**Background**

A forestry contractor protects young plantations against leaf-cutter ants. Its crews lay bait on foot, which is slow on steep or overgrown ground. It wants an electric hexacopter that carries a factory box of bait over the rows and drops the sachets one at a time. The contractor will build the aircraft for its own crews, 40 a year.

**Goals**

- Carry one factory box as delivered: 422 x 208 x 133 mm and 5 kg. It holds 500 sachets of 10 g, joined in a strip. Each is 64 mm wide, 60 mm from seam to seam and up to 14 mm thick.
- Drop one sachet a second, count every drop and report a jam.
- Fly for 10 minutes with a full box, drawing 3,100 W in hover, so that the truck's generator keeps up with charging.
- Let the pilot watch the drops from the ground, also at dusk.
- Let one person change battery and box within three minutes, without tools.

**Constraints**

- Take-off mass with a full box: 25 kg at most.
- Full thrust: at least twice the take-off weight, for gusts over ridges.
- Span over the turning rotors: 2.1 m at most, for take-off from forest tracks.
- On the road it stands upright in a space of 1.4 x 1.1 m in a pickup's bed.
- The box and whatever drops the bait clear stubble 70 mm high.
- Showers, dust and air of up to 40 °C.
- A hand at the outlet must be safe while the aircraft is on the ground.
- The battery must suit the crews' 44.4 V chargers.
- Parts and workshop time: at most 9,000 euros for each aircraft, with all tooling paid off within one year's build.

---

**What ten minutes with five kilos asks**

I allow 17 kg for the aircraft with its battery. With the box that is 22 kg, or 216 N, so each rotor carries 36 N in hover. At one a second, 500 sachets take 8.3 minutes, so one flight empties one box.

The chargers set a 12-cell pack. Ten minutes at 3,100 W takes 517 Wh. A 12 Ah pack holds 533 Wh and would be run flat. A 16 Ah pack holds 710 Wh and gives up 73%.

**Rotors inside 2.1 m**

Six 604 mm propellers (24 inch) on a 1,300 mm circle leave 46 mm between neighbouring tips and span 1,904 mm. Propellers of 28 inch with 30 mm between tips would span 2,193 mm. Those of 20 inch fit easily, but hover power rises as the diameter falls, to about 3,700 W.

The ideal hover power is 216^1.5 / √(2 x 1.2 x 1.72) = 1,560 W. At an overall efficiency of one half, the draw is about 3,100 W.

Each rotor needs an estimated 1.2 N m in hover. A direct-drive outrunner rated at 1.5 N m, with a 3 N m peak, covers that without a gearbox. By the same ratio its peak gives 90 N of thrust. I size the structure for 100 N.

**Arms that thrust holds shut**

At 1.9 m the aircraft can't ride with its arms out. Unplugging them would mean six power connectors for 50 A each. Arms that swing sideways put the whole lift moment across the hinge pin's length. I fold them downward instead, about a pin at the lower edge of the hinge block. Lift then presses the socket against the block, and the latch on top only holds the arm up on the ground. A landing at 3 g puts about 12 N m on it, or 250 N over the 50 mm from pivot to catch pin.

- **Pivot pin.** The thrust load gives 100 N x 433 mm = 43 N m, or 1,030 N over the 42 mm from pin to contact edge. Between lug centres 38 mm apart, loaded by an 18 mm tongue, the 6 mm pin sees about 350 MPa in bending, and some 60 MPa more from the pull of the pivot's springs. That calls for 42CrMo4.
- **Arm tube.** A 30 x 27 mm carbon tube sees 37 N m at the socket's mouth. Over 912 mm³ that is 41 MPa.
- **Holding when unlatched.** Disc springs and phenolic flanges make the pivot a friction joint, estimated at 5.6 N m against the arm's own 4.1 N m. The arm stays where it is put.

Steel plates stop each arm short of what hangs below it: 24° over the dispenser, 53° over two corners of the rail frame, and 74° for the other three. Folded, with the blades turned inward, the aircraft covers about 1.1 x 0.9 m.

**Folding blades**

Each blade turns on an 8 mm bronze bush. At 5,500 rpm, 41 g at about 120 mm pulls with 1,630 N. The bush is let 2 mm into the bar below and the bridge above, which gives 51 MPa on each seat and keeps the pull off the screw. Two disc springs give an estimated 0.1 to 0.2 N m of friction, so blades stay put on the ground and line up in flight.

**A body of two plates**

Both plates are 2 mm thick and stand 40 mm apart, with milled hinge blocks between them. The same 100 N put 48 N m on a block's screws, or 1,140 N in each plate. Shared by six M3 screws, that is 32 MPa on the holes. Phenolic laminate bears some 150 MPa edgewise and takes it, so the cost limit rules out carbon sheet. The price is a softer frame.

**Where the box and the strip go**

A box on the deck would lead its strip down through the rotors' plane. Under the belly it slides in from behind, and the deck is free for the battery. It stands in four corner cups on two cross tubes. The cups end 86 mm above the ground.

A dispenser under the box would need the strip led round the box, since it leaves at the top. At the nose, the strip runs over one roller and down, and sachets fall clear. The box sits 51 mm behind the centre to balance the dispenser.

Two T legs carry the weight. A level landing at 3 g puts 324 N on each. A landing at 2 g on one leg alone is worse: 432 N acts 119 mm from the leg socket's mouth. The 25 x 22 mm tube then sees 84 MPa, without counting the stays.

**Feeding and cutting once a second**

Loose sachets in a hopper would need 500 hand cuts a flight. The machine therefore cuts the strip.

Two foam tyres of 48 and 36 mm turn on centres 40 mm apart, so they press 2 mm into each other on a seam and give way to a full sachet. The 46:34 gears between them keep both at the strip's speed. The feed motor gives 0.64 N m at the roller, or 28 N at 23 mm. Feeding 60 mm in 0.6 s needs 41.5 rpm of the 44 available, which leaves little for starting and stopping.

A guillotine would need slides and a blade gap kept true in bait dust. I use a knife that swings through 104° against a spring blade, as in scissors, so there is no gap to set. The peak of 1 N m gives 45 N at the 22 mm edge. The spring blade presses on the edge with an estimated 19 N, mostly toward the shaft, so little more than its friction is lost to the cut. Its fastest stretch is 400°/s of 443°/s available.

The strip stands for 0.4 s of each second. A light beam across the top of the chute counts the sachets, and a missing count means a jam. The chute runs on for 73 mm below the beam, so a sachet of 60 mm can stick there after it has been counted. The next one then stops in the beam, and the jam shows one sachet late.

**A hand at the outlet**

The motor drivers get their supply only in flight, and a broken beam brakes the knife. The beam lies less than 11 mm from the chute's front and rear walls. That alone would leave a finger to a switch and a brake, since without a chute the knife comes within 46 mm of the mouth. With a gap of 19 mm, ISO 13857 asks for 120 mm. The chute therefore runs on for another 76 mm, which makes 122 mm, and the dispenser is that much longer. It is printed in one piece with the front guide. Its rear wall stands 1 mm back from the wall above, so that no sachet catches on the joint. Whether sachets slide through, and the camera sees them drop, must be tested.

**Shapes for forty a year**

With 40 to 160 of each fitting a year, moulds for some twenty nylon shapes can't pay off. They are printed in PA12 powder, with 0.3 mm of play round the tubes. Only the rubber skid caps, 160 a year, get a mould. Plates are routed, with slots round-ended for the cutter. Hinge blocks, arm sockets and pods are milled from 6061. Bearing housings are turned with seat and spigot in one chucking. Motors, controllers, blades, tubes and gear motors are bought.

**Leads and rain**

Power leads run inside the tubes, with slack in the hinge blocks. The dispenser hangs on one sealed 12-pin plug under a rain cap. Four contacts of 1.5 A each way carry its 3.6 A. Boards are varnished.

**Assembly and service**

The landing gear comes first, bonded and pinned. The body is screwed on before the epoxy sets. Then come the dispenser, tried on the bench, and the arms. Their leads are plugged in through the open hatch, which closes under the battery tray. One screw frees the dispenser's face. The whole dispenser comes off with six more screws, the harness plug and the lamps' plug behind the face.

**Check against the brief**

- Box: its size is met, with 3 mm of play a side. Only its weight holds it in cups 19 mm deep, so it still needs a strap against gusts and downwash as it empties.
- One sachet a second, counted: not shown. The cycle adds up to 1.0 s, but without time for run-up, and both gear motors run within a tenth of their top speed. The run-up must be worked out, and faster motors chosen if it doesn't fit. The force to cut a seam must be measured against the knife's 45 N. A sachet that sticks in the chute is counted all the same. To count only real drops, the mouth needs a second beam, which isn't drawn yet. To be tested.
- 10 minutes at 3,100 W: the energy is met on paper, 517 of 710 Wh, to be tested. The draw isn't shown: it rests on a guessed efficiency, and in air of 40 °C the same sum gives about 3,200 W. A rotor must be measured, and the aircraft made lighter if it draws too much.
- View of the drops at dusk: a camera at the outlet and two lamps. The lamps point forward, up to 40 mm above the chute's mouth, and the chute stands in front of one of them. The sachets get only the light that spreads downward. To be tested; if it is too little, the lamp holder must move clear of the chute and tilt down.
- Battery and box in three minutes: straps, a hand plug and a winding knob need no tools. Time to be tested.
- Take-off mass: not shown. It is 22 kg against 25 kg, but 17 kg of that is an allowance. The parts' masses must be added up.
- Thrust: met on paper, 540 N against 216 N, or 2.5 times where 2 are asked. To be tested.
- Span: met, 1,904 mm of 2,100 mm.
- Truck space: met, about 1.1 x 0.9 m in 1.4 x 1.1 m.
- Stubble: met, 86 mm under the box and 157 mm under the chute, against 70 mm. Only the landing gear and the brackets that rise from its skids stand lower.
- Weather: not met for the bait, to be tested for the rest. The motors are open to rain and dust, and the open box of bait has no cover of its own. It needs a rain cover before release, and fitting that counts toward the three minutes. Still to be worked out is how the cover closes round the strip, which rises to the roller from places all along the box as it empties. The model doesn't have this cover yet. How hot motors, controllers and battery run in air of 40 °C is also still to be worked out.
- Hand safety: met on paper, 46 + 76 = 122 mm from the chute's mouth to the knife, against 120 mm. The supply switch and the beam come on top of that. To be tested.
- Chargers: met, 44.4 V.
- Cost: not costed. Phenolic plates and printed fittings serve it. Before release, parts, workshop time and a fortieth of the tooling must be summed against 9,000 euros.

One more trade-off: the centre of gravity moves forward as the box empties, from an estimated 13 mm to 30 mm ahead of the thrust axis. The rotors must trim that out.

design.py (build123d, millimetres) builds the pieces and their assembly, and ends with product, the parts list, where each made piece names the folder of its shop programs. Its other words: bodies: what moves as one, the first standing still; joins: how the copies of a body hold; joints: a tree, each at 0 in the pose drawn; stops: copies that meet at the end of a range; couples: gears, screws, belts and cables; springs: their two ends; cables: drawn only; order: each copy with the way it comes from, and how far; show: about six seconds of the product at work; bends: pressed aside as the other moves; carries: the load of its use; yearly: how many are made in a year; spec: the ratings, loads, sizes and flows of such a product; drives: what moves each axis; tools: tool points with their payload; balances: it walks, flies, swims or balances. Part 1 of 4:

FILE: design.py
"""Six-rotor bait drone: folding arms, two T legs, a tray for a 5 kg box of sachets and a strip dispenser."""
from functools import cache
from math import atan2, cos, degrees, hypot, pi, radians, sin, sqrt, tan

from build123d import *


# ---- Holes and fits
M3_CLEAR, M4_CLEAR = 3.4, 4.5
HEAD_SEAT, SPOT_D = 6, 10  # counterbore for an M3 head, spot face for its nut
TAPPER_PILOT = 2.3  # for 2.9 thread-forming screws in nylon
PRINT_PLAY = 0.3  # on the diameter, where a tube enters a printed fitting
DOWEL_GRIP = 0.02  # holes for m6 dowels are reamed this much under size
INSERT_D, INSERT_L = 5.6, 8  # hole for an M4 heat-set insert, whose knurl of 6.3 melts into it
LEAD_IN = 0.5

ARMS = 6
ARM_STEP = 360 / ARMS
ARM_0 = 40  # bearing of the first arm: the star of arms stands 10 degrees off the line of the skids
ARM_Z = 517
PLATE_T, BODY_GAP = 2, 40
FLOOR_Z, ROOF_Z = ARM_Z - BODY_GAP / 2, ARM_Z + BODY_GAP / 2
BELLY_Z, DECK_Z = FLOOR_Z - PLATE_T, ROOF_Z + PLATE_T
CORNER_R, CORNER_W = 203, 48
WALL_R, WALL_L = 184.5, 160
TAB_L, TAB_PITCH, TAB_SLOT = 20, 90, (25, 2.4)
SPACER_D, SPACER_SPIGOT = 9.5, 6.5  # spacers on the screws of legs and stays make both plates bear a landing
RIM_POST_R, HATCH_POST_R = 172, 112
HATCH_R, OPENING_R = 124, 100
HARNESS_AT, HARNESS_GROMMET = (-20, -150), (20, 15, 25, 2)  # passes the plugs of the dispenser's harness: hole, bore, rim and lip

# ---- Arm hinge, in the arm's frame: x outward from the centre, z up from the tube's axis
BLOCK_IN, BLOCK_OUT, BLOCK_W = 144, 227, 44
BLOCK_SCREWS_X, BLOCK_SCREW_Y, BLOCK_THREAD = (150, 172, 194), 18, 8
BLOCK_BAY_W, BLOCK_BAY_END, BLOCK_BAY_R = 28.2, 208, 7
BLOCK_WINDOW = (14, 26, 3)
BLOCK_RECESS_X, BLOCK_RECESS = 211, (22, 6, 2)
CABLE_BORE = 24
PIVOT_X, PIVOT_Z, PIVOT_D, LUG_R = 217, -22, 6, 7
# The pivot is a friction joint. The pin's step presses disc springs, two stop plates and the tongue's bushes against the far lug with 1780 N.
# That gives 5.6 N m against the arm's own 4.1, so an unlatched arm stays where it is put
FORK_W, FORK_END, FORK_R, NOTCH_Z, TONGUE_W = 32, 199, 6, -14, 18
PIVOT_STEP, PIVOT_FLATS, PIVOT_GRIP, PIVOT_PLAY = (8, 10), (7, 2.5), 35, 0.04
PIVOT_THREAD, PIVOT_RUN_OUT, PIVOT_WASHER = (5, 10.5), 1.3, (5.3, 10, 1)
BUSH_D, BUSH_BORE, BUSH_L, BUSH_FLANGE, BUSH_T, BUSH_GRIP = 8, 6.03, 7.5, 14, 1.5, 0.04  # the bore closes to 6 as the bush is pressed in
PIVOT_DISC, PIVOT_PACK = (12.5, 6.2, 0.7, 1), 3  # DIN 2093 A: outside, bore, thickness and free height; two packs, face to face
PIVOT_SQUEEZE = 0.4  # the nut is run up, and then turned half a turn on
FOLDS = (53, 74, 74, 53, 24, 74)  # each arm's plates stop it about 4 degrees short of what hangs under it
STOP_T, STOP_PLAY, STOP_KEY, STOP_LOBE = 2.66, 0.15, 9, (2, 6)  # half the flat that keys a plate under the fork's roof; where its lobe's face begins, and the lobe's depth
TONGUE_Y = (FORK_W / 2 - STOP_T - BUSH_T - TONGUE_W, FORK_W / 2 - STOP_T - BUSH_T)
PACK_Y, PACK_H = TONGUE_Y[0] - BUSH_T - STOP_T, PIVOT_DISC[3] + (PIVOT_PACK - 1) * PIVOT_DISC[2]
LATCH_Z, CATCH_X, ROCKER_X, LATCH_PIN_D, ROCKER_BORE = 28, 219, 240, 4, 4.03
LATCH_PIN_HEAD, LATCH_PIN_THREAD = (6, 1.6), 6
EAR_W, EAR_R = 20, 4.5
HOOK_T, HOOK_ARCH, HOOK_ARCH_R, HOOK_BITE, HOOK_THROAT, HOOK_PLAY = 6, (229, 36), 12, 2.5, 1.6, 0.1
HOOK_TOE, TOE_GAP = (228.5, 232), 0.2  # off the catch pin, the hook turns 1 degree further and its toe stands on the socket
CROSS_PIN = (233, 37)
LEVER_W, LEVER_L, LEVER_SWING, LEVER_HEEL = 12, 35, 22, 6.5
SPRING_X, SPRING_D, LATCH_WIRE, SPRING_SEAT, SPRING_Z = 256, 8, 0.9, 8.4, (17, 32)
SOCKET_D, SOCKET_END, SOCKET_BORE, SOCKET_DEPTH = 38, 277, 30.1, 46
KEEL_W, KEEL_Z, TONGUE_END, PAD_END = 10, -26, 236, 247
KEEL_ROOT, KEEL_LUG, KEEL_R = -19.5, 9, 3
CLAMP_X, CLAMP_Z, CLAMP_SEAT = (252, 269), -21.5, 4
SLIT_W, SLIT_SAW, SLIT_Z, SLIT_X = 1.5, 40, -34, 254
DOWEL_X, DOWEL_SEAT = 250, 18.5  # side screws that keep the tube from turning
ARM_D, ARM_BORE, ARM_HOLE = 30, 27, 3.1  # the cross holes at the tube's two ends are drilled in one jig, in line

# ---- Motor pod, about the rotor's axis
ROTOR_R = 650
POD_R, POD_TOP, POD_BOTTOM, POD_EDGE = 39, 14, -20, 2
SLEEVE_END, SLEEVE_R, COLLAR_R, COLLAR_L = -92, 18, 19, 3
FLARE_X, FLARE_R = (-48, -28), 27
TUBE_STOP, RUN_OUT_R, LEAD_WAY = -47, 6.5, 17
RIB_X, RIB_PITCH, RIBS, RIB_R, RIB_DEPTH = -81, 5, 7, 2, 1.2
FIN_X, FIN_PITCH, FINS, FIN_DEPTH = -31, 6, 11, 2.5
NOSE_R, NOSE_W, NOSE_TOP, NOSE_BOTTOM = 46, (56, 32), 3, -16
POD_CLAMP_X, POD_CLAMP_Y, POD_EAR = (-85, -75), 21.5, (24, 51, 6)
POD_GAP = 0.5  # the sleeve's halves stand apart, so that the screws squeeze the tube
POD_PIN, POD_PIN_X, POD_PIN_SLOT, POD_PIN_PLAY = (3, 40), -80, 3.2, 0.1  # a pin across the tube sets the rotor upright and keeps the pod on
POD_SCREW, POD_SCREW_SEAT, POD_THREAD = (35, 7), -14, 8
POD_ROOM, POD_ROOM_Z = (62, 50, 16), (-15, 9)
MOTOR_HOLES, PHASE_AT, PHASE_D = 32, (-22, 0), 8
ESC = (50, 34, 13)

# ---- Motor and propeller
BELL_D, BELL_Z = 74, (15.5, 44)
STATOR_D, STATOR_Z, SLOTS, MAGNETS = 62, (19, 36), 24, 28
MOTOR_SHAFT, MOTOR_BEARING, MOTOR_BEARING_Z = 8, (19, 6), (15.5, 29)
HUB_TURN = (89, 86, 94, 86, 86, 89)  # each propeller against its arm
BAR_L, BAR_W, BAR_T, BRIDGE_T = 72, 26, 7, 5
BLADE_PIVOT, ROOT_R, ROOT_T, WASHER_T, WASHER_D, WASHER_BORE = 24, 11, 10, 1, 20, 8.3
BLADE_BUSH_D, POST_D, POST_L, POST_PITCH = 8, 5, 14, (12, 16)
# Two disc springs in series, squeezed by 0.56 of their 1.0 of travel, press each root with 137 N. That gives 0.1 to 0.2 N m,
# and the scatter of the stack changes the force by a third at most
BLADE_DISC, PRESSURE_T = (16, 8.2, 0.4, 0.9), 0.76  # DIN 2093 C: outside, bore, thickness and free height; the steel washer under them
BLADE_DISC_ROOM = POST_L - ROOT_T - 2 * WASHER_T - PRESSURE_T
BAR_Z = BELL_Z[1]
BRIDGE_Z = BAR_Z + BAR_T + POST_L
BLADE_Z = BAR_Z + BAR_T + WASHER_T + ROOT_T / 2
BRIDGE_SEAT, BRIDGE_SEAT_D, BRIDGE_HOLE, BRIDGE_DIP, PILOT_D = 0.5, 8, 4.2, (22, 2), MOTOR_SHAFT + 0.1
BUSH_SEAT, BUSH_PLAY = 2, 0.03  # the blade's bush is let into bar and bridge
# station from the pivot, leading edge y and z, chord, pitch angle, thickness
BLADE_ROWS = ((8, 7, 0.5, 15, 2, 7), (26, 12, 4, 40, 18, 6), (44, 14, 6, 55, 21, 5), (80, 15, 6.5, 54, 19, 4.5),
              (170, 12, 6, 41, 13, 3), (260, 8, 5, 27, 8, 2), (278, 4, 4.5, 21, 7, 1.5))
BLADE_STEP = 18
SPIN = (1, -1, 1, -1, 1, -1)

# ---- On the deck
BATTERY, BATTERY_PAD = (176, 168, 68), (18, 150, 2)
BATTERY_R, BATTERY_LID, BATTERY_SEAM = 3, 15, 0.8
TRAY_PLAY, TRAY_WALL, TRAY_H, TRAY_FLOOR, TRAY_BOLTS = 3, 2.5, 28, 5, (144, 110)
TRAY_Z = DECK_Z + PLATE_T
BATTERY_Z = TRAY_Z + TRAY_FLOOR + BATTERY_PAD[2]
STRAP_X, STRAP_W, STRAP_T, STRAP_RISE = 52, 22, 1.5, 14
MAST_D, MAST_BORE, ANTENNA_D, ANTENNA_H, ANTENNA_NECK = 16, 13, 54, 14, 12
NOSE_ARM, NOSE_MAST_R, NOSE_MAST_TOP, NOSE_FOOT, NOSE_FOOT_H = 4, 161, 652, (32, 4), 34
NOSE_RIB, NOSE_RIB_R = (6.4, 22), 11  # width and height of the three ribs that take the foot's screws, and where they stand
SIDE_MAST_AT, SIDE_MAST_TOP, SIDE_FOOT, SIDE_FOOT_H, SIDE_FOOT_HOLES = (148, 64), 627, (34, 9), 22, 25
MAST_STOP, MAST_LEAD, SIDE_LEAD_R = 4, 8, 21
CLIP, CLIP_R, CLIP_TURN, CLIP_SEAT = (14, 9, 6), 172, 20, 3  # cable saddles on both sides of the nose mast
TIE = (2.5, 1)  # width and thickness of the cable ties that they take
BUTTON_AT, BUTTON_BASE, BUTTON_HOLES, BUTTON_D, BUTTON_H, BEZEL_D = (-78, -142), (38, 7), 31, 23, 29, 42
INLET_AT, INLET, INLET_HOLES, INLET_WAY = (-143, -47), (28, 56, 18), 46, (32, 14)
PLUG, PLUG_KEY, PLUG_GRIP = (22, 44, 22), ((-8, -18), (8, -18), (8, 14), (4, 18), (-8, 18)), 0.02
MAIN_LEAD_D, MAIN_LEAD_PITCH = 8, 16  # 16 mm2 in silicone

# ---- Inside the body
POWER_BOARD, POWER_AT, POWER_HOLES, POWER_LIFT = (130, 104, 2), (0, 36), (120, 94), 10
ARM_PLUGS, PLUG_PITCH = ((1, 28), (-1, 28), (-1, 0), (-1, -28), (1, -28), (1, 0)), 7.2  # edge of the power board, and place along it
TERMINALS, TERMINAL = ((-31, -18), (-31, -41)), (16, 10)  # press-fit blocks, to which the battery's leads are bolted by their lugs
TERMINAL_PINS, TERMINAL_PITCH, TERMINAL_HOLE = 6, 2.54, 1.45
SUPPLY_PLUGS = {"computer": (4, -45), "payload": (30, -44), "radio": (42, 44)}
COMPUTER, COMPUTER_AT, PAD, PAD_PITCH = (84, 44, 17), (0, -44), (12, 3), (64, 26)
RADIO, RADIO_AT = (60, 32, 14), (0, 112)
AERIAL_AT, AERIAL_D, AERIAL_L = (75, 118), 10, 70

# ---- Landing gear
CAP_D, CAP_L, CAP_DEPTH = 36, 55, 46
SKID_X, SKID_Z, SKID_L, SKID_D, SKID_BORE = 292, CAP_D / 2, 780, 20, 17
LEG_LEAN, LEG_D, LEG_BORE = 16, 25, 22
LEG_L = (BELLY_Z - SKID_Z) / cos(radians(LEG_LEAN))  # skid's axis to the belly
LEG_START, TEE_L, TEE_H, TEE_BOLT = 13, 134, 62, 42
FITTING_D, LEG_FITTING_D = 27, 32
BOLT_GRIP, LEG_BOLT_GRIP, COLLAR_GRIP = 25, 30, 40
LEG_SOCKET_D, LEG_BASE, LEG_SOCKET_L, LEG_SOCKET_BOLT, LEG_SCREWS, LEG_THREAD = 46, 20, 64, 45, 24, 7.5
LEG_COLLAR, LEG_COLLAR_D, LEG_CROSS_TOP = (260, 298), 36, 346
GEAR_PIN, SLEEVE_PIN_Y = (3, 24), 45  # pins from below place and clock the bonded sleeves on their tubes

# ---- Upper rail frame
RAIL_X, RAIL_Z, RAIL_Y, RAIL_D, RAIL_BORE = 226, 343, (-196, 222), 20, 17
RAIL_SLEEVE_L, CORNER_L, CORNER_STOP, CORNER_VENT = 124, 54, 13, 8
STAY_Y, STAY_D, STAY_BORE, STAY_TOP = 90, 12, 10, (158, 475)
STAY_L = hypot(RAIL_X - STAY_TOP[0], STAY_TOP[1] - RAIL_Z)
STAY_LEAN = degrees(atan2(RAIL_X - STAY_TOP[0], STAY_TOP[1] - RAIL_Z))
STAY_START, EYE_W, EYE_L, STAY_END_HOLE = 13, 14, 30, 3.2
CLEVIS_NECK, CLEVIS_FLAT, CLEVIS_TONGUE, CLEVIS_SPIGOT, FORK = 18, 6, (7, 5), 18, (14, 14)

# ---- Box tray
CROSS_Y, CROSS_Z, CROSS_L, CROSS_D, CROSS_BORE = (-135, 200), 99, 492, 18, 15
END_CAP_DEPTH, END_CAP_WALL = 22, 1.5
BRACKET_X, BRACKET_W, BRACKET_FOOT = 208, 26, 64
BRACKET_SIDE = ((13, 81), (34, 36), (32, 0))  # half width and height of the outline
BRACKET_WINDOW = ((0, 64), (25, 34), (23, 15))
BOX_W, BOX_Y, BOX_Z, BOX_T = 208, (-160, 262), (112, 245), 3
SIDE_FLAP, END_FLAP, SIDE_FLAP_DROOP, REAR_FLAP_RISE = 103, 66, 5, 25
HEAP_Z, SACHET, SEAM_T = 220, (64, 60, 10), 0.6
SACHET_FULL, STRIP_SACHETS = 14, 7  # the thickest that the dispenser must pass; so many hang between box and knife
CUP_PLAY, CUP_WALL, CUP_SIZE, CUP_Z, CUP_FLOOR = 3, 4, (52, 72), (100, 131), 3
CUP_RING_X = (66, 102)
CUP_BOLT_X = 84
ANGLE, ANGLE_T, STRIP_H, RAIL_LAP = 12.7, 1.6, 22, 20

# ---- Dispenser, in its own frame: x across, y back from the face, z up along the face
DISPENSER_AT, DISPENSER_LEAN = (-388, 266), 30
INNER_W, SIDE_T, SIDE_TOP, SIDE_CHIN = 80, 3, 207, -5  # under the chin, the front edge slopes back
SIDE_IN, SIDE_OUT = INNER_W / 2, INNER_W / 2 + SIDE_T
SIDE_OUTLINE = ((0, SIDE_TOP), (0, SIDE_CHIN), (6, -24), (86, -10), (104, 24), (116, 58), (103, 92), (101, 125), (86, SIDE_TOP))
SIDE_WINDOW = ((7, 138), (7, 92), (39, 92), (39, 121), (16, 121))
HOOD_OUTLINE = ((0, SIDE_TOP), (86, SIDE_TOP), (82, 216), (58, 240), (11, 237))  # its cheeks
HOOD_ROOF, HOOD_WALL, HOOD_SCREW = ((0, SIDE_TOP), (29, 218), (62, 222), (82, 216)), 2.4, (18, 201)
HOOD_NOSE = 2  # the roof ends in a blunt edge over the face
# The harness plugs into a sealed M12 socket under a rain cap on the left cheek. The socket looks back and down
M12_AT, RAIN_CAP_L, RAIN_CAP_R, HOOD_NOTCH = (-57, 66, 219), 34, 11, 12
M12_THREAD, M12_FLANGE, M12_ENDS, M12_NUT, M12_PANEL = 16, (20, 3), (-9, 10), (19, 3), 2  # IEC 61076-2-101, rear mount
M12_MATE, M12_RING, M12_PLUG, HARNESS_D = (12, 8.5), (20, 14), (19, 55), 6.5
SHELL = 2
EDGE_W, EDGE_DEPTH, FACE_Y, FACE_Z = 4.5, 6, 1.5, -2
FACE_SCREW_Z, FACE_BAR, INSERT_BOSS = 198, 8, 12  # with this screw out, the face slides off downward and lays the works open
# the works
CHANNEL, GUIDE_ROOF = (33.5, 51.5), 133  # the strip's way is straight and 18 deep, from the entry down to the outlet
FUNNEL, FUNNEL_TOP = ((25, 1.5), (CHANNEL[0], -17.5)), (18, 17)  # from under the parked knife; it leans 24 degrees, so that a sachet slides off it
CHUTE_FOOT, CHUTE_STEP = -94, 1  # the mouth lies 122 under the knife's lowest reach, too far for a finger; the rear wall steps back, so that no sachet catches on it
STRIP_WAY, FENCE_T, FENCE_FLARE = 67, 1.2, 22  # fences keep the strip within the knife's width, and the leads out of its way
FEED, IDLER, KNIFE, ENTRY = (64, 70), (24, 70), (27, 25), (66, 188)
# Two geared foam tyres press 2 into each other to grip a seam, and give half their depth to a full sachet.
TYRE_D, IDLER_TYRE_D, TYRE_W, TYRE_ROOM, GLUE_PLAY = 48, 36, 62, 1, 0.1
ROLLER_CORE, IDLER_CORE, JOURNAL_D, SHOULDER_D = 12.7, 9.5, 6, 8  # the barrels keep the outside of inch bar
PLAIN_D, PLAIN_W, AXLE_D, AXLE_THREAD, HUB_D = 28, 66, 8, 9, 12
BEARING, INNER_RING, BEARING_FLOAT, RETAINER_GAP = (6, 13, 5), 8.2, 0.3, 0.03  # 686-2RS; the float takes up the printed guides' tolerance
SHORT_END = SIDE_OUT + BEARING[2] + 1  # of each shaft, on the right
FEED_HOUSING, KNIFE_HOUSING, IDLER_HOUSING = (30, 22), (28, 22), (38, 24)  # outside and screw circle
HOUSING_T, HOUSING_BORE = 8, 10.5
SPIGOT_D, SPIGOT_L, SPIGOT_PLAY, MOTOR_BOSS = 15, 2.5, 0.05, 12  # housings and gear motors are centred in the side plates
# A swing shear: the knife swings over the top of its circle, across the strip and back; the sachet hangs through its crank.
KNIFE_R, KNIFE_L, KNIFE_SKEW, KNIFE_PARK, KNIFE_SWING = 22, 72, 6, 150, 104
KNIFE_T, KNIFE_HEEL, KNIFE_BEVEL, KNIFE_SCREW_R, KNIFE_SCREWS = 3, 9.5, 60, 13.5, (-22, 0, 22)
CRANK_D, CRANK_WEB, CRANK_WEB_W, CRANK_TAIL, CRANK_THROAT, CRANK_BACK, CRANK_R = 38.1, 2.4, 20, 5, 7.5, 5, 6
WIND_SLOT = (1, 1.5)  # with the supply off, a screwdriver winds the knife back to its park
# The ledger is a spring blade that lies along the knife's circle, with its edge 0.35 inside it. The knife lifts it by its horn
# and then runs along its edge with 19 N, as in scissors: there is no gap to set.
LEDGER_ANGLE, LEDGER_BITE, LEDGER_RELIEF, LEDGER_BEVEL, LEDGER_RAMP = 55, 0.35, 10, 60, 70
LEDGER_L, LEDGER_W, LEDGER_T, LEDGER_FREE, LEDGER_HORN = 74, 21, 0.46, 14, (3.4, 11)
LEDGER_BAR_T, LEDGER_LIFT, LEDGER_SETBACK, LEDGER_BLADE_SCREWS = 10, 1, 0.5, (-27, -9, 9, 27)
LEDGER_PIN, LEDGER_PINS, LEDGER_THREAD, LEDGER_SCREW_AT = (2, 10), 12, 7, (12.5, 6.2)
LEDGER_ROOM, SHELF = (33.5, 60), (63.5, 42.8)  # the gap in the channel's rear wall, and where the shelf behind it begins
HOME_R, HOME_ANGLE, MAGNET, HALL, HALL_HEAD = 18, 150, (4, 2), (6, 15), (8, 2)  # a magnet in its wheel tells that the knife is parked
KNOB, KNOB_DEPTH, KNOB_HOLLOW, KNOB_GROOVES = (30, 18), 15, (16, 3), 72  # winds a strip in or out with the supply off
KNOB_SCREW = [(0, -JOURNAL_D / 2, 6.5), (0, -JOURNAL_D / 2 - 5, 6.5)]  # its tip and its socket
MODULE, PINION_TEETH, WHEEL_TEETH, BACKLASH = 1, 34, 46, 0.1
GEAR_X, GEAR_HUB, GEAR_FACE = -51.5, (14, 5), 5
GEAR_CENTRES = MODULE * (PINION_TEETH + WHEEL_TEETH) / 2
FEED_MESH = 80  # direction from the feed wheel to its pinion
FEED_MOTOR = (FEED[0] + GEAR_CENTRES * cos(radians(FEED_MESH)), FEED[1] + GEAR_CENTRES * sin(radians(FEED_MESH)))
KNIFE_MOTOR = (KNIFE[0] + GEAR_CENTRES, KNIFE[1])
GEARMOTOR_D, GEARMOTOR_OFF, GEARMOTOR_RING, GEARMOTOR_L, SHAFT_L, SHAFT_FLAT = 37, 7, 31, (24, 30.8, 13), 21, 5.5
GEARMOTOR_CAN, GEARMOTOR_THREAD, ENCODER_PLUG = 34.5, 4, 11
MOTOR_SEATS = ((FEED_MOTOR, 20), (KNIFE_MOTOR, -36))  # each shaft, and the way its gearbox lies from it
COVER_H, COVER_EAR = 22, 2.5
KNOB_X = SIDE_OUT + COVER_H + 1
FRONT_BOSSES, REAR_BOSSES, HANGER_BOSSES = ((27.5, 129), (12, 162)), ((57, 135), (97, 82), (102, 50)), ((63, 150), (88, 140), (85, 170))
COVER_FRONT_EAR = (12, 104)
BOSS_D, BOSS_L, SHORT_BOSS = 8, 12, 7.5
CONTROL_BOARD, CONTROL_AT, CONTROL_HOLES = (64, 52, 1.6), (24, 162), (56, 44)
CONTROL_PLUGS = {"supply": (-17, 17), "signal": (-3, 19.5), "feed": (13, -21), "knife": (-11, -21), "seam": (-27, -11), "drop": (-27, 11), "home": (-27, 0),
                 "camera": (27, -12), "beam": (27, -0.5), "lamps": (27, 11)}
# Supply and signal come in by side-entry JST VH and PH at the board's top edge: the mated plug's reach from its pads, and its leads' height.
# The other plugs are upright JST PH, 8 high when mated, which leaves their leads 11 to turn in.
# Two ways carry 12 V (camera, lamps); the 5 V sensors have three, the beam's sender four and the motors six.
EDGE_PLUGS, PLUG_H = {"supply": (19, 5), "signal": (9, 2.5)}, 8
SEAM_EYE_Z, SENSOR, EYE_D = 106, (20, 8, 10), 6
# A light beam crosses the top of the chute, 64 under the ledger: past the end of the sachet that hangs there, and under 11 from front and rear wall,
# so that no finger gets by. It counts the sachets, and while it is broken the knife is braked. Its two lugs stand 8 under the side plates
BEAM_AT, BEAM_D, BEAM_HEAD, BEAM_EYE, BEAM_X = (44, -21), 4, (10, 14, 3.5), 3, 36.3  # the lens stands 3 from its head's lower end
BEAM_HEAD_TOP, BEAM_LEAD_Z = BEAM_AT[1] - BEAM_EYE + BEAM_HEAD[1], -4.2
CHEEK_X, CHEEK_Z, CHEEK_WALL, BAR_HOLLOW = 34.5, (-16.5, -3, 8), 1.8, 23
LEAD_X, LEAD_Z, LEAD_D, LEAD_SLOT, LEAD_GROMMET = STRIP_WAY / 2 + FENCE_T, 113, 3, 17, (12, 8, 16, 2)
LAMP_LEAD, MOTOR_LEAD_Y, SENSOR_LEAD, DUCT = (94, 64), 80, (38.9, 13), (36.6, 16)
P_CLIP = (8, 1.2, 9.5)  # holds the camera's lead beside the outlet: width, thickness and reach from its screw
HANGER_BOLT_X = 24
ARM_TILT, CAMERA_AT = 10, (-4, -12)
CAMERA_ARM, CAMERA_SHEET, CAMERA_BEND, CAMERA_SCREWS = (80, 24), 1.52, 1.6, ((18, -5), (72, -5))
PERF_D, PERF_PITCH, PERF_ROWS, PERFS = 3, 6, (2.5, 8), 11
PERFORATIONS = [(12 + PERF_PITCH * (k + row / 2), z) for row, z in enumerate(PERF_ROWS) for k in range(PERFS)]
SHROUD_PLAN, SHROUD_Z, SHROUD_SCREWS, CAMERA_BOLTS = ((40, 0), (40, -9), (22, -26), (22, -52)), (-12, 13), 56, (22, -34)

# ---- Lamps
LAMP_POST_X, LAMP_POST, LAMP_POST_FOOT = 82, (26, 16), 186
LAMP_AT, LAMP_BAR, LAMP_PITCH, LAMP_D, LAMP_L = (62, 197), (126, 14, 44), 80, 22, 12
LAMP_SCREWS_Z = (192, 210)


# ---------------------------------------------------------------- features
CUT = Mode.SUBTRACT
STANDING = (Align.CENTER, Align.CENTER, Align.MIN)
HANGING = (Align.CENTER, Align.CENTER, Align.MAX)
UP, DOWN, RIGHT, LEFT, BACK, FRONT = (0, 0, 1), (0, 0, -1), (1, 0, 0), (-1, 0, 0), (0, 1, 0), (0, -1, 0)
SIDES = (1, -1)


def facing(at, way):
    """A place whose z axis points that way."""
    return Plane(origin=at, z_dir=way).location


def rod(d, start, end, mode=Mode.ADD):
    way = Vector(end) - Vector(start)
    with Locations(facing(start, way)):
        Cylinder(d / 2, way.length, align=STANDING, mode=mode)


def bore(d, start, end):
    rod(d, start, end, CUT)


def lead_in(d, mouth, inward):
    with Locations(facing(mouth, inward)):
        Cone(d / 2 + LEAD_IN, d / 2, LEAD_IN, align=STANDING, mode=CUT)


def seat(tube_d, mouth, end):
    """The bore of a printed fitting for a tube, with its lead-in."""
    bore(tube_d + PRINT_PLAY, mouth, end)
    lead_in(tube_d + PRINT_PLAY, mouth, Vector(end) - Vector(mouth))


def bolt_way(at, way, grip, spot=SPOT_D):
    """An M3 hole across a tube joint, with a spot face at each end."""
    at, way = Vector(at), Vector(way)
    bore(M3_CLEAR, at - way * grip, at + way * grip)
    for s in SIDES:
        bore(spot, at + way * (s * grip / 2), at + way * (s * (grip / 2 + 8)))


def pin_way(at, lean):
    """A plumb hole from below for the pin of a bonded sleeve, in a piece that leans by that angle."""
    up = Vector(sin(radians(lean)), 0, cos(radians(lean)))
    bore(GEAR_PIN[0], Vector(at) - up * RAIL_D, Vector(at) + up * (GEAR_PIN[1] / 2 + 0.3))


def slab(xs, ys, zs, mode=Mode.ADD):
    with Locations((sum(xs) / 2, sum(ys) / 2, sum(zs) / 2)):
        Box(abs(xs[1] - xs[0]), abs(ys[1] - ys[0]), abs(zs[1] - zs[0]), mode=mode)


def across(width):
    return (-width / 2, width / 2)


def outline(points, mode=Mode.ADD):
    """A polygon through the points, whichever way round they are listed."""
    area = sum(a[0] * b[1] - b[0] * a[1] for a, b in zip(points, (*points[1:], points[0])))
    Polygon(*(points if area > 0 else points[::-1]), align=None, mode=mode)


def polar(r, angle):
    return (r * cos(radians(angle)), r * sin(radians(angle)))


def grid(at, pitch):
    return [(at[0] + sx * pitch[0] / 2, at[1] + sy * pitch[1] / 2) for sx in SIDES for sy in SIDES]


def turned(points):
    """A solid of revolution about z, from (radius, z) points."""
    with BuildPart() as part:
        with BuildSketch(Plane.XZ):
            outline(points)
        revolve(axis=Axis.Z)
    return part.part


def band(a, ra, b, rb):
    """Two circles and the band between their tangents."""
    way = degrees(atan2(b[1] - a[1], b[0] - a[0]))
    lean = degrees(atan2(ra - rb, sqrt(hypot(b[0] - a[0], b[1] - a[1]) ** 2 - (ra - rb) ** 2)))
    touch = lambda c, r, s: (c[0] + polar(r, way + s * (90 - lean))[0], c[1] + polar(r, way + s * (90 - lean))[1])
    outline([touch(a, ra, -1), touch(b, rb, -1), touch(b, rb, 1), touch(a, ra, 1)])
    for centre, r in ((a, ra), (b, rb)):
        with Locations(centre):
            Circle(r)


def tangent_wedge(r, half, z):
    """Joins a circle about the origin to a flat of that half width at height z, along its tangents."""
    angle = degrees(atan2(z, half)) - (1 if z > 0 else -1) * degrees(atan2(sqrt(half ** 2 + z ** 2 - r ** 2), r))
    y, h = polar(r, angle)
    outline([(y, h), (half, z), (-half, z), (-y, h)])


# ---------------------------------------------------------------- places
ARM = [Rot(0, 0, ARM_0 + ARM_STEP * k) * Pos(0, 0, ARM_Z) for k in range(ARMS)]
POD = [arm * Pos(ROTOR_R, 0, 0) for arm in ARM]
HUB = [pod * Rot(0, 0, turn) for pod, turn in zip(POD, HUB_TURN)]
BLADE = [hub * Rot(0, 0, half) * Pos(BLADE_PIVOT, 0, BLADE_Z) for hub in HUB for half in (0, 180)]
WALL = [Rot(0, 0, ARM_0 + ARM_STEP * (k + 0.5)) * Pos(WALL_R, 0, ARM_Z) for k in range(ARMS)]
SIDE = [Rot(0, 0, 0), Rot(0, 0, 180)]  # right, left
LEG = [side * Pos(SKID_X, 0, SKID_Z) * Rot(0, -LEG_LEAN, 0) for side in SIDE]
STAY = [side * Pos(RAIL_X, s * STAY_Y, RAIL_Z) * Rot(0, -STAY_LEAN, 0) for side in SIDE for s in SIDES]
STAY_FOOT = [side * Pos(STAY_TOP[0], s * STAY_Y, BELLY_Z) for side in SIDE for s in SIDES]
BRACKET = [Pos(0, y, 0) * side * Pos(SKID_X, 0, SKID_Z) for side in SIDE for y in CROSS_Y]
CORNER = [Pos(s * RAIL_X, RAIL_Y[end], RAIL_Z) * Rot(0, 0, turn) for s, end, turn in ((-1, 0, 0), (1, 0, 90), (1, 1, 180), (-1, 1, 270))]
NOSE_MAST = ARM[NOSE_ARM] * Pos(NOSE_MAST_R, 0, DECK_Z - ARM_Z)
SIDE_MAST = Pos(*SIDE_MAST_AT, DECK_Z)
DISPENSER = Pos(0, *DISPENSER_AT) * Rot(-DISPENSER_LEAN, 0, 0)
CAMERA_ARMS = Pos(0, *CAMERA_AT) * Rot(ARM_TILT, 0, 0)  # on the dispenser
CAMERA = DISPENSER * CAMERA_ARMS
LAMP_Y = RAIL_Y[0] - LAMP_POST[1] / 2  # front of the post


def point(place, at=(0, 0, 0)):
    return tuple(round(v, 3) for v in (place * Pos(*at)).position)


def heading(place, way):
    return tuple(round(v, 5) for v in (place * Pos(*way)).position - place.position)


BLOCK_SCREWS = [(x, s * BLOCK_SCREW_Y) for x in BLOCK_SCREWS_X for s in SIDES]
MOTOR_SCREWS = [polar(MOTOR_HOLES / 2, 45 + 90 * k) for k in range(4)]
POD_CLAMPS = [(x, s * POD_CLAMP_Y) for x in POD_CLAMP_X for s in SIDES]
CORNER_HOLES = [point(arm, (x, y, 0))[:2] for arm in ARM for x, y in BLOCK_SCREWS]
NOSE_RIBS = [polar(NOSE_RIB_R, 120 * k) for k in range(3)]
NOSE_FOOT_HOLES = [point(NOSE_MAST, (*at, 0))[:2] for at in NOSE_RIBS]
CLIPS = [Rot(0, 0, ARM_0 + ARM_STEP * NOSE_ARM + s * CLIP_TURN) * Pos(CLIP_R, 0, DECK_Z) for s in SIDES]
CLIP_BOLTS = [point(clip)[:2] for clip in CLIPS]
RIM_POSTS = [polar(RIM_POST_R, ARM_0 + ARM_STEP * (k + 0.5)) for k in range(ARMS)]
HATCH_POSTS = [polar(HATCH_POST_R, ARM_STEP * k) for k in range(ARMS)]
LEG_TOP_X = SKID_X - LEG_L * sin(radians(LEG_LEAN))
LEG_HOLES = [at for s in SIDES for at in grid((s * LEG_TOP_X, 0), (LEG_SCREWS, LEG_SCREWS))]
STAY_HOLES = [point(foot)[:2] for foot in STAY_FOOT]
GEAR_HOLES = LEG_HOLES + STAY_HOLES
RAIL_PINS = [s * y for y in (SLEEVE_PIN_Y, STAY_Y) for s in SIDES]
SIDE_LEAD = (SIDE_MAST_AT[0] - SIDE_LEAD_R, SIDE_MAST_AT[1])  # this antenna's lead runs beside its mast
SIDE_FOOT_BOLTS = grid(SIDE_MAST_AT, (SIDE_FOOT_HOLES, SIDE_FOOT_HOLES))
BUTTON_BOLTS = [(BUTTON_AT[0] + x, BUTTON_AT[1] + y) for x, y in (polar(BUTTON_HOLES / 2, a) for a in (80, 260))]
INLET_SCREWS = [(INLET_AT[0], INLET_AT[1] + y) for y in across(INLET_HOLES)]
AERIALS = [(s * AERIAL_AT[0], AERIAL_AT[1]) for s in SIDES]
CAMERA_HOLES = [point(CAMERA_ARMS, (0, y, z))[1:] for y, z in CAMERA_SCREWS]
HANGER_AT = point(DISPENSER.inverse(), (0, RAIL_Y[0], RAIL_Z))[1:]
GEARMOTOR_SCREWS = [point(Pos(*at) * Rot(0, 0, turn) * Pos(GEARMOTOR_OFF, 0), (*polar(GEARMOTOR_RING / 2, a), 0))[:2] for at, turn in MOTOR_SEATS for a in (60, 120, 240)]
SHAFTS = (FEED, KNIFE, IDLER)
HOUSING_SCREWS = [(at[0], at[1] + s * size[1] / 2) for at, size in zip(SHAFTS, (FEED_HOUSING, KNIFE_HOUSING, IDLER_HOUSING)) for s in SIDES]
COVER_EARS = (*REAR_BOSSES[1:], COVER_FRONT_EAR)
NIP = (FEED[0] - MODULE * WHEEL_TEETH / 2, FEED[1])  # on the gears' pitch circles, so that both tyres run at the strip's speed
HOME = point(Pos(*KNIFE), (*polar(HOME_R, HOME_ANGLE), 0))[:2]
MAGNET_AT = (*polar(HOME_R, KNIFE_PARK - HOME_ANGLE), GEAR_HUB[1])  # on the wheel
KNIFE_BED = Rot(KNIFE_SKEW, 0, 0) * Plane((0, KNIFE_T / 2, 0), DOWN, FRONT).location  # the knife's place on the rotor
# on the dispenser; the origin lies on the ledger's edge, and y runs back along the blade
LEDGER = Pos(0, *KNIFE) * Pos(0, *polar(KNIFE_R - LEDGER_BITE, LEDGER_ANGLE)) * Rot(LEDGER_ANGLE - 90 + LEDGER_RELIEF, 0, 0)
LEDGER_BLADE_HOLES = [(x, (LEDGER_FREE + LEDGER_W) / 2) for x in LEDGER_BLADE_SCREWS]
LEDGER_PINS_AT = [(LEDGER_SCREW_AT[0] + y, LEDGER_SCREW_AT[1]) for y in across(LEDGER_PINS)]
LEDGER_EDGE, LEDGER_HOLE, *LEDGER_PIN_HOLES = [point(LEDGER, (0, *at))[1:] for at in ((0, 0), LEDGER_SCREW_AT, *LEDGER_PINS_AT)]
SKID_TUBE_L = SKID_L - 2 * (CAP_L - CAP_DEPTH)
ARM_START = SOCKET_END - SOCKET_DEPTH
CUP_X = BOX_W / 2 + CUP_PLAY
CUP_Y = (BOX_Y[0] - CUP_PLAY, BOX_Y[1] + CUP_PLAY)
ANGLE_Y = (CUP_Y[0] - CUP_WALL + CUP_SIZE[1] - RAIL_LAP, CUP_Y[1] + CUP_WALL - CUP_SIZE[1] + RAIL_LAP)
STRIP_L = 2 * (CUP_X + CUP_WALL - CUP_SIZE[0] + RAIL_LAP / 2)


# ---------------------------------------------------------------- centre body
def plate_sketch(holes):
    """The hexagon with its cut corners, wall slots and screw holes; holes adds (diameter, centres)."""
    with BuildSketch() as plate:
        outline([point(arm, (CORNER_R, s * CORNER_W / 2, 0))[:2] for arm in ARM for s in (-1, 1)])
        with PolarLocations(WALL_R, ARMS, ARM_0 + ARM_STEP / 2), GridLocations(0, TAB_PITCH, 1, 2):
            SlotOverall(*TAB_SLOT, rotation=90, mode=CUT)
        for d, centres in ((M3_CLEAR, CORNER_HOLES + RIM_POSTS + HATCH_POSTS), *holes):
            with Locations(*centres):
                Circle(d / 2, mode=CUT)
    return plate.sketch


def make_bottom_plate():
    with BuildPart() as plate:
        extrude(plate_sketch([(SPACER_SPIGOT, GEAR_HOLES), (M3_CLEAR, grid(POWER_AT, POWER_HOLES)),
                              (6.4, AERIALS), (HARNESS_GROMMET[0], [HARNESS_AT])]), amount=PLATE_T)
    return plate.part


def make_top_plate():
    with BuildPart() as plate:
        extrude(plate_sketch([(M3_CLEAR, SIDE_FOOT_BOLTS + BUTTON_BOLTS + CLIP_BOLTS + INLET_SCREWS + NOSE_FOOT_HOLES), (M4_CLEAR, GEAR_HOLES), (2 * OPENING_R, [(0, 0)]),
                              (MAST_LEAD, [point(NOSE_MAST)[:2], SIDE_LEAD, BUTTON_AT])]), amount=PLATE_T)
        with BuildSketch(), Locations(INLET_AT):  # way for the battery leads
            SlotOverall(*INLET_WAY, rotation=90)
        extrude(amount=PLATE_T, mode=CUT)
    return plate.part


def make_hatch():
    with BuildPart() as hatch:
        with BuildSketch():
            Circle(HATCH_R)
            with Locations(*HATCH_POSTS, *grid((0, 0), TRAY_BOLTS)):
                Circle(M3_CLEAR / 2, mode=CUT)
        extrude(amount=PLATE_T)
    return hatch.part


def make_side_wall():
    with BuildPart() as wall:
        with BuildSketch():
            Rectangle(WALL_L, BODY_GAP - 0.2)
            with GridLocations(TAB_PITCH, 0, 2, 1):
                Rectangle(TAB_L, BODY_GAP + 2 * PLATE_T - 0.2)
        extrude(amount=PLATE_T)
    return wall.part


def make_gear_spacer():
    """Stands on the bottom plate, with its spigot in it."""
    r, spigot, hole, foot = SPACER_D / 2, SPACER_SPIGOT / 2 - 0.05, M4_CLEAR / 2 - 0.1, 0.1 - PLATE_T
    return turned([(hole, foot), (spigot - 0.3, foot), (spigot, foot + 0.3), (spigot, 0), (r, 0), (r, BODY_GAP), (hole, BODY_GAP)])


# ---------------------------------------------------------------- folding arm
def make_hinge_block():
    half, top = BLOCK_W / 2, BODY_GAP / 2
    with BuildPart() as block:
        with BuildSketch(Plane.XY.offset(-top)) as plan:
            with Locations(((BLOCK_IN + BLOCK_OUT) / 2, 0)):
                RectangleRounded(BLOCK_OUT - BLOCK_IN, BLOCK_W, 2)
            with Locations((BLOCK_IN, 0)):
                RectangleRounded(2 * (BLOCK_BAY_END - BLOCK_IN), BLOCK_BAY_W, BLOCK_BAY_R, mode=CUT)
        extrude(amount=BODY_GAP)
        for x, z, r, width, root in ((PIVOT_X, PIVOT_Z, LUG_R, BLOCK_W, -top), (CATCH_X, LATCH_Z, EAR_R, EAR_W, top)):
            slab((x - r, x + r), across(width), (root, z))  # pivot lugs below, catch ears above
            rod(2 * r, (x, -width / 2, z), (x, width / 2, z))
        with BuildSketch(Plane.XY.offset(NOTCH_Z)), Locations((BLOCK_OUT, 0)):  # fork for the socket's tongue
            RectangleRounded(2 * (BLOCK_OUT - FORK_END), FORK_W, FORK_R)
        extrude(amount=PIVOT_Z - LUG_R - NOTCH_Z, mode=CUT)
        slab((BLOCK_BAY_END, BLOCK_OUT), across(HOOK_T + 0.6), (top, LATCH_Z + EAR_R), CUT)
        bore(CABLE_BORE, (BLOCK_BAY_END - BLOCK_BAY_R, 0, 0), (BLOCK_OUT, 0, 0))
        lead_in(CABLE_BORE, (BLOCK_OUT, 0, 0), LEFT)
        with BuildSketch(Plane.XZ):
            with Locations(*[((a + b) / 2, 0) for a, b in zip(BLOCK_SCREWS_X, BLOCK_SCREWS_X[1:])]):
                RectangleRounded(*BLOCK_WINDOW)
        extrude(amount=half, both=True, mode=CUT)
        for s in SIDES:
            with BuildSketch(Plane.XZ.offset(s * half)), Locations((BLOCK_RECESS_X, 0)):
                SlotOverall(*BLOCK_RECESS[:2], rotation=90)
            extrude(amount=-s * BLOCK_RECESS[2], mode=CUT)
            for x, y in BLOCK_SCREWS:
                bore(3, (x, y, s * top), (x, y, s * (top - BLOCK_THREAD)))
        for s, d in zip(SIDES, (PIVOT_D, PIVOT_STEP[0])):
            bore(d, (PIVOT_X, 0, PIVOT_Z), (PIVOT_X, s * half, PIVOT_Z))
        bore(LATCH_PIN_D - DOWEL_GRIP, (CATCH_X, -half, LATCH_Z), (CATCH_X, half, LATCH_Z))
    return block.part


def make_arm_socket():
    r, floor = SOCKET_D / 2, LATCH_Z - LEVER_HEEL
    root = Plane.YZ.offset(BLOCK_OUT)
    with BuildPart() as socket:
        with BuildSketch(root):  # sleeve with the keel that its clamp screws cross
            Circle(r)
            tangent_wedge(r, KEEL_W / 2, KEEL_Z)
        extrude(amount=SOCKET_END - BLOCK_OUT)
        with BuildSketch(Plane.XZ) as relief:  # of the keel, a lug is left for each screw
            lugs = [(x + side * KEEL_LUG / 2, z) for x in CLAMP_X for side, z in ((-1, KEEL_ROOT), (-1, KEEL_Z), (1, KEEL_Z), (1, KEEL_ROOT))]
            outline([(TONGUE_END, SLIT_Z), (TONGUE_END, KEEL_ROOT), *lugs, (SOCKET_END + KEEL_LUG, KEEL_ROOT), (SOCKET_END + KEEL_LUG, SLIT_Z)])
            fillet(relief.vertices().filter_by(lambda v: v.Y > SLIT_Z + 1), KEEL_R)
        extrude(amount=r, both=True, mode=CUT)
        with BuildSketch(root):  # pad under the latch
            tangent_wedge(r, EAR_W / 2, floor)
        extrude(amount=PAD_END - BLOCK_OUT)
        with BuildSketch(root):  # heel: beside the tongue, its face meets the stop plates
            tangent_wedge(r, FORK_W / 2, PIVOT_Z - LUG_R)
        extrude(amount=TONGUE_END - BLOCK_OUT)
        slab((PIVOT_X, BLOCK_OUT), TONGUE_Y, (PIVOT_Z - LUG_R, PIVOT_Z + LUG_R))
        rod(2 * LUG_R, *[(PIVOT_X, y, PIVOT_Z) for y in TONGUE_Y])
        slab((ROCKER_X - EAR_R, ROCKER_X + EAR_R), across(EAR_W), (floor, LATCH_Z))
        rod(2 * EAR_R, (ROCKER_X, -EAR_W / 2, LATCH_Z), (ROCKER_X, EAR_W / 2, LATCH_Z))
        slab((BLOCK_OUT, PAD_END), across(LEVER_W + 0.4), (floor, LATCH_Z + EAR_R), CUT)
        bore(SOCKET_BORE, (SOCKET_END, 0, 0), (ARM_START, 0, 0))  # for 30 mm tube
        lead_in(SOCKET_BORE, (SOCKET_END, 0, 0), LEFT)
        bore(CABLE_BORE, (BLOCK_OUT, 0, 0), (ARM_START, 0, 0))
        with BuildSketch(Plane.XZ):
            SlotCenterPoint((SOCKET_END + SLIT_SAW, SLIT_Z), (SLIT_X, SLIT_Z), SLIT_SAW)
        extrude(amount=SLIT_W / 2, both=True, mode=CUT)
        for x in CLAMP_X:
            bore(HEAD_SEAT, (x, -CLAMP_SEAT, CLAMP_Z), (x, -r, CLAMP_Z))
            bore(M3_CLEAR, (x, 0, CLAMP_Z), (x, -r, CLAMP_Z))
            bore(3, (x, 0, CLAMP_Z), (x, r, CLAMP_Z))
        bore(3, (DOWEL_X, -r, 0), (DOWEL_X, r, 0))
        for s in SIDES:
            bore(HEAD_SEAT, (DOWEL_X, s * DOWEL_SEAT, 0), (DOWEL_X, s * (r + 1), 0))
        bore(BUSH_D, (PIVOT_X, -r, PIVOT_Z), (PIVOT_X, r, PIVOT_Z))
        bore(LATCH_PIN_D - DOWEL_GRIP, (ROCKER_X, -r, LATCH_Z), (ROCKER_X, r, LATCH_Z))
        bore(SPRING_SEAT, (SPRING_X, 0, SPRING_Z[0]), (SPRING_X, 0, floor))
    return socket.part

def make_latch_hook():
    """Its jaw drops behind the catch pin; its toe keeps the slanted nose high enough to ride over the pin as the arm comes up."""
    (ax, az), pin_r = HOOK_ARCH, LATCH_PIN_D / 2
    jaw, roof, toe = CATCH_X - pin_r - HOOK_PLAY, LATCH_Z + pin_r, LATCH_Z - LEVER_HEEL + TOE_GAP
    with BuildPart() as hook:
        with BuildSketch(Plane.XZ):
            with BuildLine():
                Polyline((jaw + HOOK_THROAT, roof), (CATCH_X + 3, roof), *[(x, toe) for x in HOOK_TOE], (ROCKER_X - 4, LATCH_Z - 4.5), (ROCKER_X, LATCH_Z - 4.5))
                ThreePointArc((ROCKER_X, LATCH_Z - 4.5), (ROCKER_X + 3.6, LATCH_Z - 2.7), (ROCKER_X + 4.5, LATCH_Z))
                Line((ROCKER_X + 4.5, LATCH_Z), (ax + HOOK_ARCH_R, az))
                ThreePointArc((ax + HOOK_ARCH_R, az), (ax, az + HOOK_ARCH_R), (ax - HOOK_ARCH_R, az))
                Polyline((ax - HOOK_ARCH_R, az), (jaw - 6, LATCH_Z + 3), (jaw - 1, LATCH_Z - HOOK_BITE), (jaw, LATCH_Z - HOOK_BITE), (jaw, roof - HOOK_THROAT))
                RadiusArc((jaw, roof - HOOK_THROAT), (jaw + HOOK_THROAT, roof), HOOK_THROAT)
            make_face()
            with Locations((ROCKER_X, LATCH_Z)):
                Circle(ROCKER_BORE / 2, mode=CUT)
            with Locations(CROSS_PIN):
                Circle((LATCH_PIN_D - DOWEL_GRIP) / 2, mode=CUT)
        extrude(amount=HOOK_T / 2, both=True)
    return hook.part


def make_latch_lever():
    """Pressed down, its heel comes to lie on the socket's pad."""
    along = lambda s, up: point(Pos(ROCKER_X, LATCH_Z) * Rot(0, 0, LEVER_SWING), (s, up - LEVER_HEEL, 0))[:2]
    with BuildPart() as lever:
        with BuildSketch(Plane.XZ) as side:
            band((ROCKER_X, LATCH_Z), 5, CROSS_PIN, 4)
            outline([along(0, 0), along(LEVER_L, 0), along(LEVER_L + 2, 2), along(LEVER_L + 1, 5), along(14, 7), along(0, 11.5), along(-3, 3)])
            with Locations((ROCKER_X, LATCH_Z)):
                Circle(ROCKER_BORE / 2, mode=CUT)
            with Locations(CROSS_PIN):
                Circle((LATCH_PIN_D - DOWEL_GRIP) / 2, mode=CUT)
        extrude(amount=LEVER_W / 2, both=True)
        with BuildSketch():  # fork for the hook
            SlotCenterPoint((BLOCK_OUT, 0), (ROCKER_X + 5, 0), HOOK_T + 0.1)
        extrude(amount=HOOK_ARCH[1] + HOOK_ARCH_R, mode=CUT)
        bore(SPRING_SEAT, (SPRING_X, 0, SPRING_Z[0]), (SPRING_X, 0, SPRING_Z[1]))
    return lever.part


def make_pivot_pin():
    """Its step, at z = 0, bears on the disc springs; the thick end slides in the near lug."""
    (step, high), (flats, flat_l), (thread, thread_l) = PIVOT_STEP, PIVOT_FLATS, PIVOT_THREAD
    big, r, m, end = (step - PIVOT_PLAY) / 2, (PIVOT_D - PIVOT_PLAY) / 2, thread / 2, -PIVOT_GRIP - thread_l
    with BuildPart() as pin:
        add(turned([(0, high), (big - LEAD_IN, high), (big, high - LEAD_IN), (big, 0), (r, 0), (r, LEAD_IN - PIVOT_GRIP), (m, -PIVOT_GRIP),
                    (m, end + LEAD_IN), (m - LEAD_IN, end), (0, end)]))
        for s in SIDES:  # spanner flats
            slab((s * flats / 2, s * step), across(step), (high - flat_l, high), CUT)
    return pin.part


def make_pivot_bush():
    """Its flange is the friction lining."""
    r, out = BUSH_BORE / 2, (BUSH_D + BUSH_GRIP) / 2
    return turned([(r, BUSH_T), (BUSH_FLANGE / 2, BUSH_T), (BUSH_FLANGE / 2, 0), (out, 0), (out, BUSH_T + 0.5 - BUSH_L), (out - 0.3, BUSH_T - BUSH_L), (r, BUSH_T - BUSH_L)])


def stop_plate(fold):
    """About the pivot. The fork's roof keeps it from turning, and the socket's heel comes to lie on its lobe."""
    roof, reach, (start, depth) = NOTCH_Z - PIVOT_Z - STOP_PLAY, BLOCK_OUT - PIVOT_X, STOP_LOBE
    lobe = [point(Rot(0, 0, -fold), (x, -y, 0))[:2] for x, y in ((reach, start), (reach, LUG_R), (reach - depth, LUG_R))]
    with BuildPart() as plate:
        with BuildSketch():
            outline([(-STOP_KEY, roof), (STOP_KEY, roof), (STOP_KEY, 0), polar(STOP_KEY, -fold / 2), *lobe, (-STOP_KEY, 0)])
            Circle(LUG_R)
            Circle(PIVOT_D / 2, mode=CUT)
        extrude(amount=STOP_T)
    return plate.part


def make_nose_stop_plate():
    return stop_plate(FOLDS[NOSE_ARM])


def make_short_stop_plate():
    return stop_plate(FOLDS[0])


def make_long_stop_plate():
    return stop_plate(FOLDS[1])


def make_spring(d, wire, length):
    return turned([(d / 2 - wire, 0), (d / 2, 0), (d / 2, length), (d / 2 - wire, length)])


def make_tube(d, inside, length, holes=(), slanted=(), pinned=(), hole=M3_CLEAR):
    """Carbon tube along z, cross-drilled along y; slanted holes lean with the dispenser, and those for pins run along x."""
    with BuildPart() as tube:
        with BuildSketch():
            Circle(d / 2)
            Circle(inside / 2, mode=CUT)
        extrude(amount=length)
        for size, angle, places in ((hole, 90, holes), (hole, 180 - DISPENSER_LEAN, slanted), (GEAR_PIN[0], 0, pinned)):
            for z in places:
                bore(size, (*polar(d, angle), z), (*polar(-d, angle), z))
    return tube.part


# ---------------------------------------------------------------- motor pod
def pod_sleeve(s):
    """Half of the ribbed sleeve, flaring into the pod: s = 1 above the split, -1 below."""
    with BuildPart() as sleeve:
        with BuildSketch():
            outline([(SLEEVE_END, 0), (FLARE_X[1], 0), (FLARE_X[1], FLARE_R), (FLARE_X[0], SLEEVE_R), (SLEEVE_END + COLLAR_L + 2, SLEEVE_R),
                     (SLEEVE_END + COLLAR_L, COLLAR_R), (SLEEVE_END, COLLAR_R)])
            with Locations(*[(RIB_X + RIB_PITCH * k, SLEEVE_R + RIB_R - RIB_DEPTH) for k in range(RIBS)]):
                Circle(RIB_R, mode=CUT)
        revolve(axis=Axis.X, revolution_arc=s * 180)
        slab((FLARE_X[0], 0), across(4 * POD_R), (s * SLEEVE_R, s * FLARE_R), CUT)
        with BuildSketch(), Locations((SLEEVE_END + POD_EAR[0] / 2, 0)):
            RectangleRounded(*POD_EAR[:2], 3)
        extrude(amount=s * POD_EAR[2])
    return sleeve.part


def nose_sketch():
    with BuildSketch() as nose:
        outline([(24, NOSE_W[0] / 2), (24, -NOSE_W[0] / 2), (NOSE_R, -NOSE_W[1] / 2), (NOSE_R, NOSE_W[1] / 2)])
        Circle(NOSE_R, mode=Mode.INTERSECT)
    return nose.sketch


def pod_bore():
    """Seat for the 30 mm tube, running out into the way for the leads."""
    r = SOCKET_BORE / 2
    with BuildPart() as room:
        with BuildSketch() as half:
            outline([(SLEEVE_END, 0), (-POD_ROOM[0] / 2 + 8, 0), (-POD_ROOM[0] / 2 + 8, LEAD_WAY / 2), (SLEEVE_END, LEAD_WAY / 2)])
            outline([(SLEEVE_END, 0), (TUBE_STOP, 0), (TUBE_STOP, r), (SLEEVE_END, r)])
            with Locations((TUBE_STOP, r - RUN_OUT_R)):
                Circle(RUN_OUT_R)
        revolve(axis=Axis.X)
    return room.part


def pod_pin_slot(depth):
    with BuildSketch() as slot, Locations((POD_PIN_X, 0)):
        SlotCenterToCenter(POD_PIN[1], POD_PIN_SLOT, rotation=90)
    extrude(slot.sketch, amount=depth, mode=CUT)


def make_pod_top():
    with BuildPart() as pod:
        extrude(nose_sketch(), amount=POD_TOP)
        add(turned([(0, 0), (NOSE_R + 1, 0), (NOSE_R + 1, NOSE_TOP - 1), (POD_R - 1, NOSE_TOP + NOSE_R - POD_R + 1), (0, NOSE_TOP + NOSE_R - POD_R + 1)]), mode=Mode.INTERSECT)
        Cylinder(POD_R, POD_TOP, align=STANDING)
        add(pod_sleeve(1))
        bore(2 * POD_R - 1, (0, 0, POD_TOP), (0, 0, FLARE_R))  # motor seat
        add(pod_bore(), mode=CUT)
        pod_pin_slot(POD_PIN[0] / 2)
        with BuildSketch():
            RectangleRounded(*POD_ROOM)
        extrude(amount=POD_ROOM_Z[1], mode=CUT)
        with BuildSketch():
            with Locations(*MOTOR_SCREWS):
                Circle(M4_CLEAR / 2)
            with Locations(PHASE_AT):
                Circle(PHASE_D / 2)
            with Locations(*POD_CLAMPS):
                Circle(M3_CLEAR / 2)
        extrude(amount=POD_TOP, mode=CUT)
        for s in SIDES:
            bore(3, (POD_SCREW[0], s * POD_SCREW[1], 0), (POD_SCREW[0], s * POD_SCREW[1], POD_THREAD))
    return pod.part


def make_pod_base():
    with BuildPart() as pod:
        add(turned([(0, 0), (POD_R, 0), (POD_R, POD_BOTTOM + POD_EDGE), (POD_R - POD_EDGE, POD_BOTTOM), (0, POD_BOTTOM)]))
        extrude(nose_sketch(), amount=NOSE_BOTTOM)
        add(pod_sleeve(-1))
        with BuildSketch(Plane.XZ), Locations(*[(FIN_X + FIN_PITCH * k, POD_BOTTOM) for k in range(FINS)]):  # cooling grooves under the speed controller
            SlotOverall(2 * FIN_DEPTH, 2 * RIB_R, rotation=90)
        extrude(amount=POD_R, both=True, mode=CUT)
        add(pod_bore(), mode=CUT)
        pod_pin_slot(-POD_PIN[0] / 2 - POD_PIN_PLAY)
        slab((SLEEVE_END, TUBE_STOP), across(4 * POD_R), (-POD_GAP, 0), CUT)
        with BuildSketch():
            RectangleRounded(*POD_ROOM)
        extrude(amount=POD_ROOM_Z[0], mode=CUT)
        for s in SIDES:
            x, y = POD_SCREW[0], s * POD_SCREW[1]
            bore(M3_CLEAR, (x, y, 0), (x, y, POD_BOTTOM))
            bore(HEAD_SEAT, (x, y, POD_SCREW_SEAT), (x, y, POD_BOTTOM))
        for at in POD_CLAMPS:
            bore(M3_CLEAR, (*at, 0), (*at, -POD_EAR[2]))
    return pod.part


def make_speed_controller():
    with BuildPart() as esc:
        with BuildSketch():
            RectangleRounded(*ESC[:2], 6)
        extrude(amount=ESC[2])
    return esc.part


# ---------------------------------------------------------------- motor, a bought outrunner
def make_motor_base():
    r, (low, high), wide = MOTOR_BEARING[0] / 2, MOTOR_BEARING_Z, MOTOR_BEARING[1]
    with BuildPart() as base:
        add(turned([(r, POD_TOP), (POD_R - 3, POD_TOP), (POD_R - 3, BELL_Z[0] - 0.5), (30, BELL_Z[0] - 0.5), (30, STATOR_Z[0] - 2), (20, STATOR_Z[0] - 2),
                    (20, high + wide), (r, high + wide), (r, high), (r - 1, high), (r - 1, low + wide), (r, low + wide)]))
        for at in MOTOR_SCREWS:
            bore(4, (*at, POD_TOP), (*at, POD_TOP + 8))
        bore(PHASE_D - 1, (*PHASE_AT, POD_TOP), (*PHASE_AT, STATOR_Z[0]))
    return base.part


def make_motor_winding():
    with BuildPart() as stator:
        with BuildSketch(Plane.XY.offset(STATOR_Z[0])):
            Circle(STATOR_D / 2)
            Circle(20, mode=CUT)
            with PolarLocations(STATOR_D / 2, SLOTS):
                Rectangle(16, 1.6, mode=CUT)
        extrude(amount=STATOR_Z[1] - STATOR_Z[0])
    return stator.part
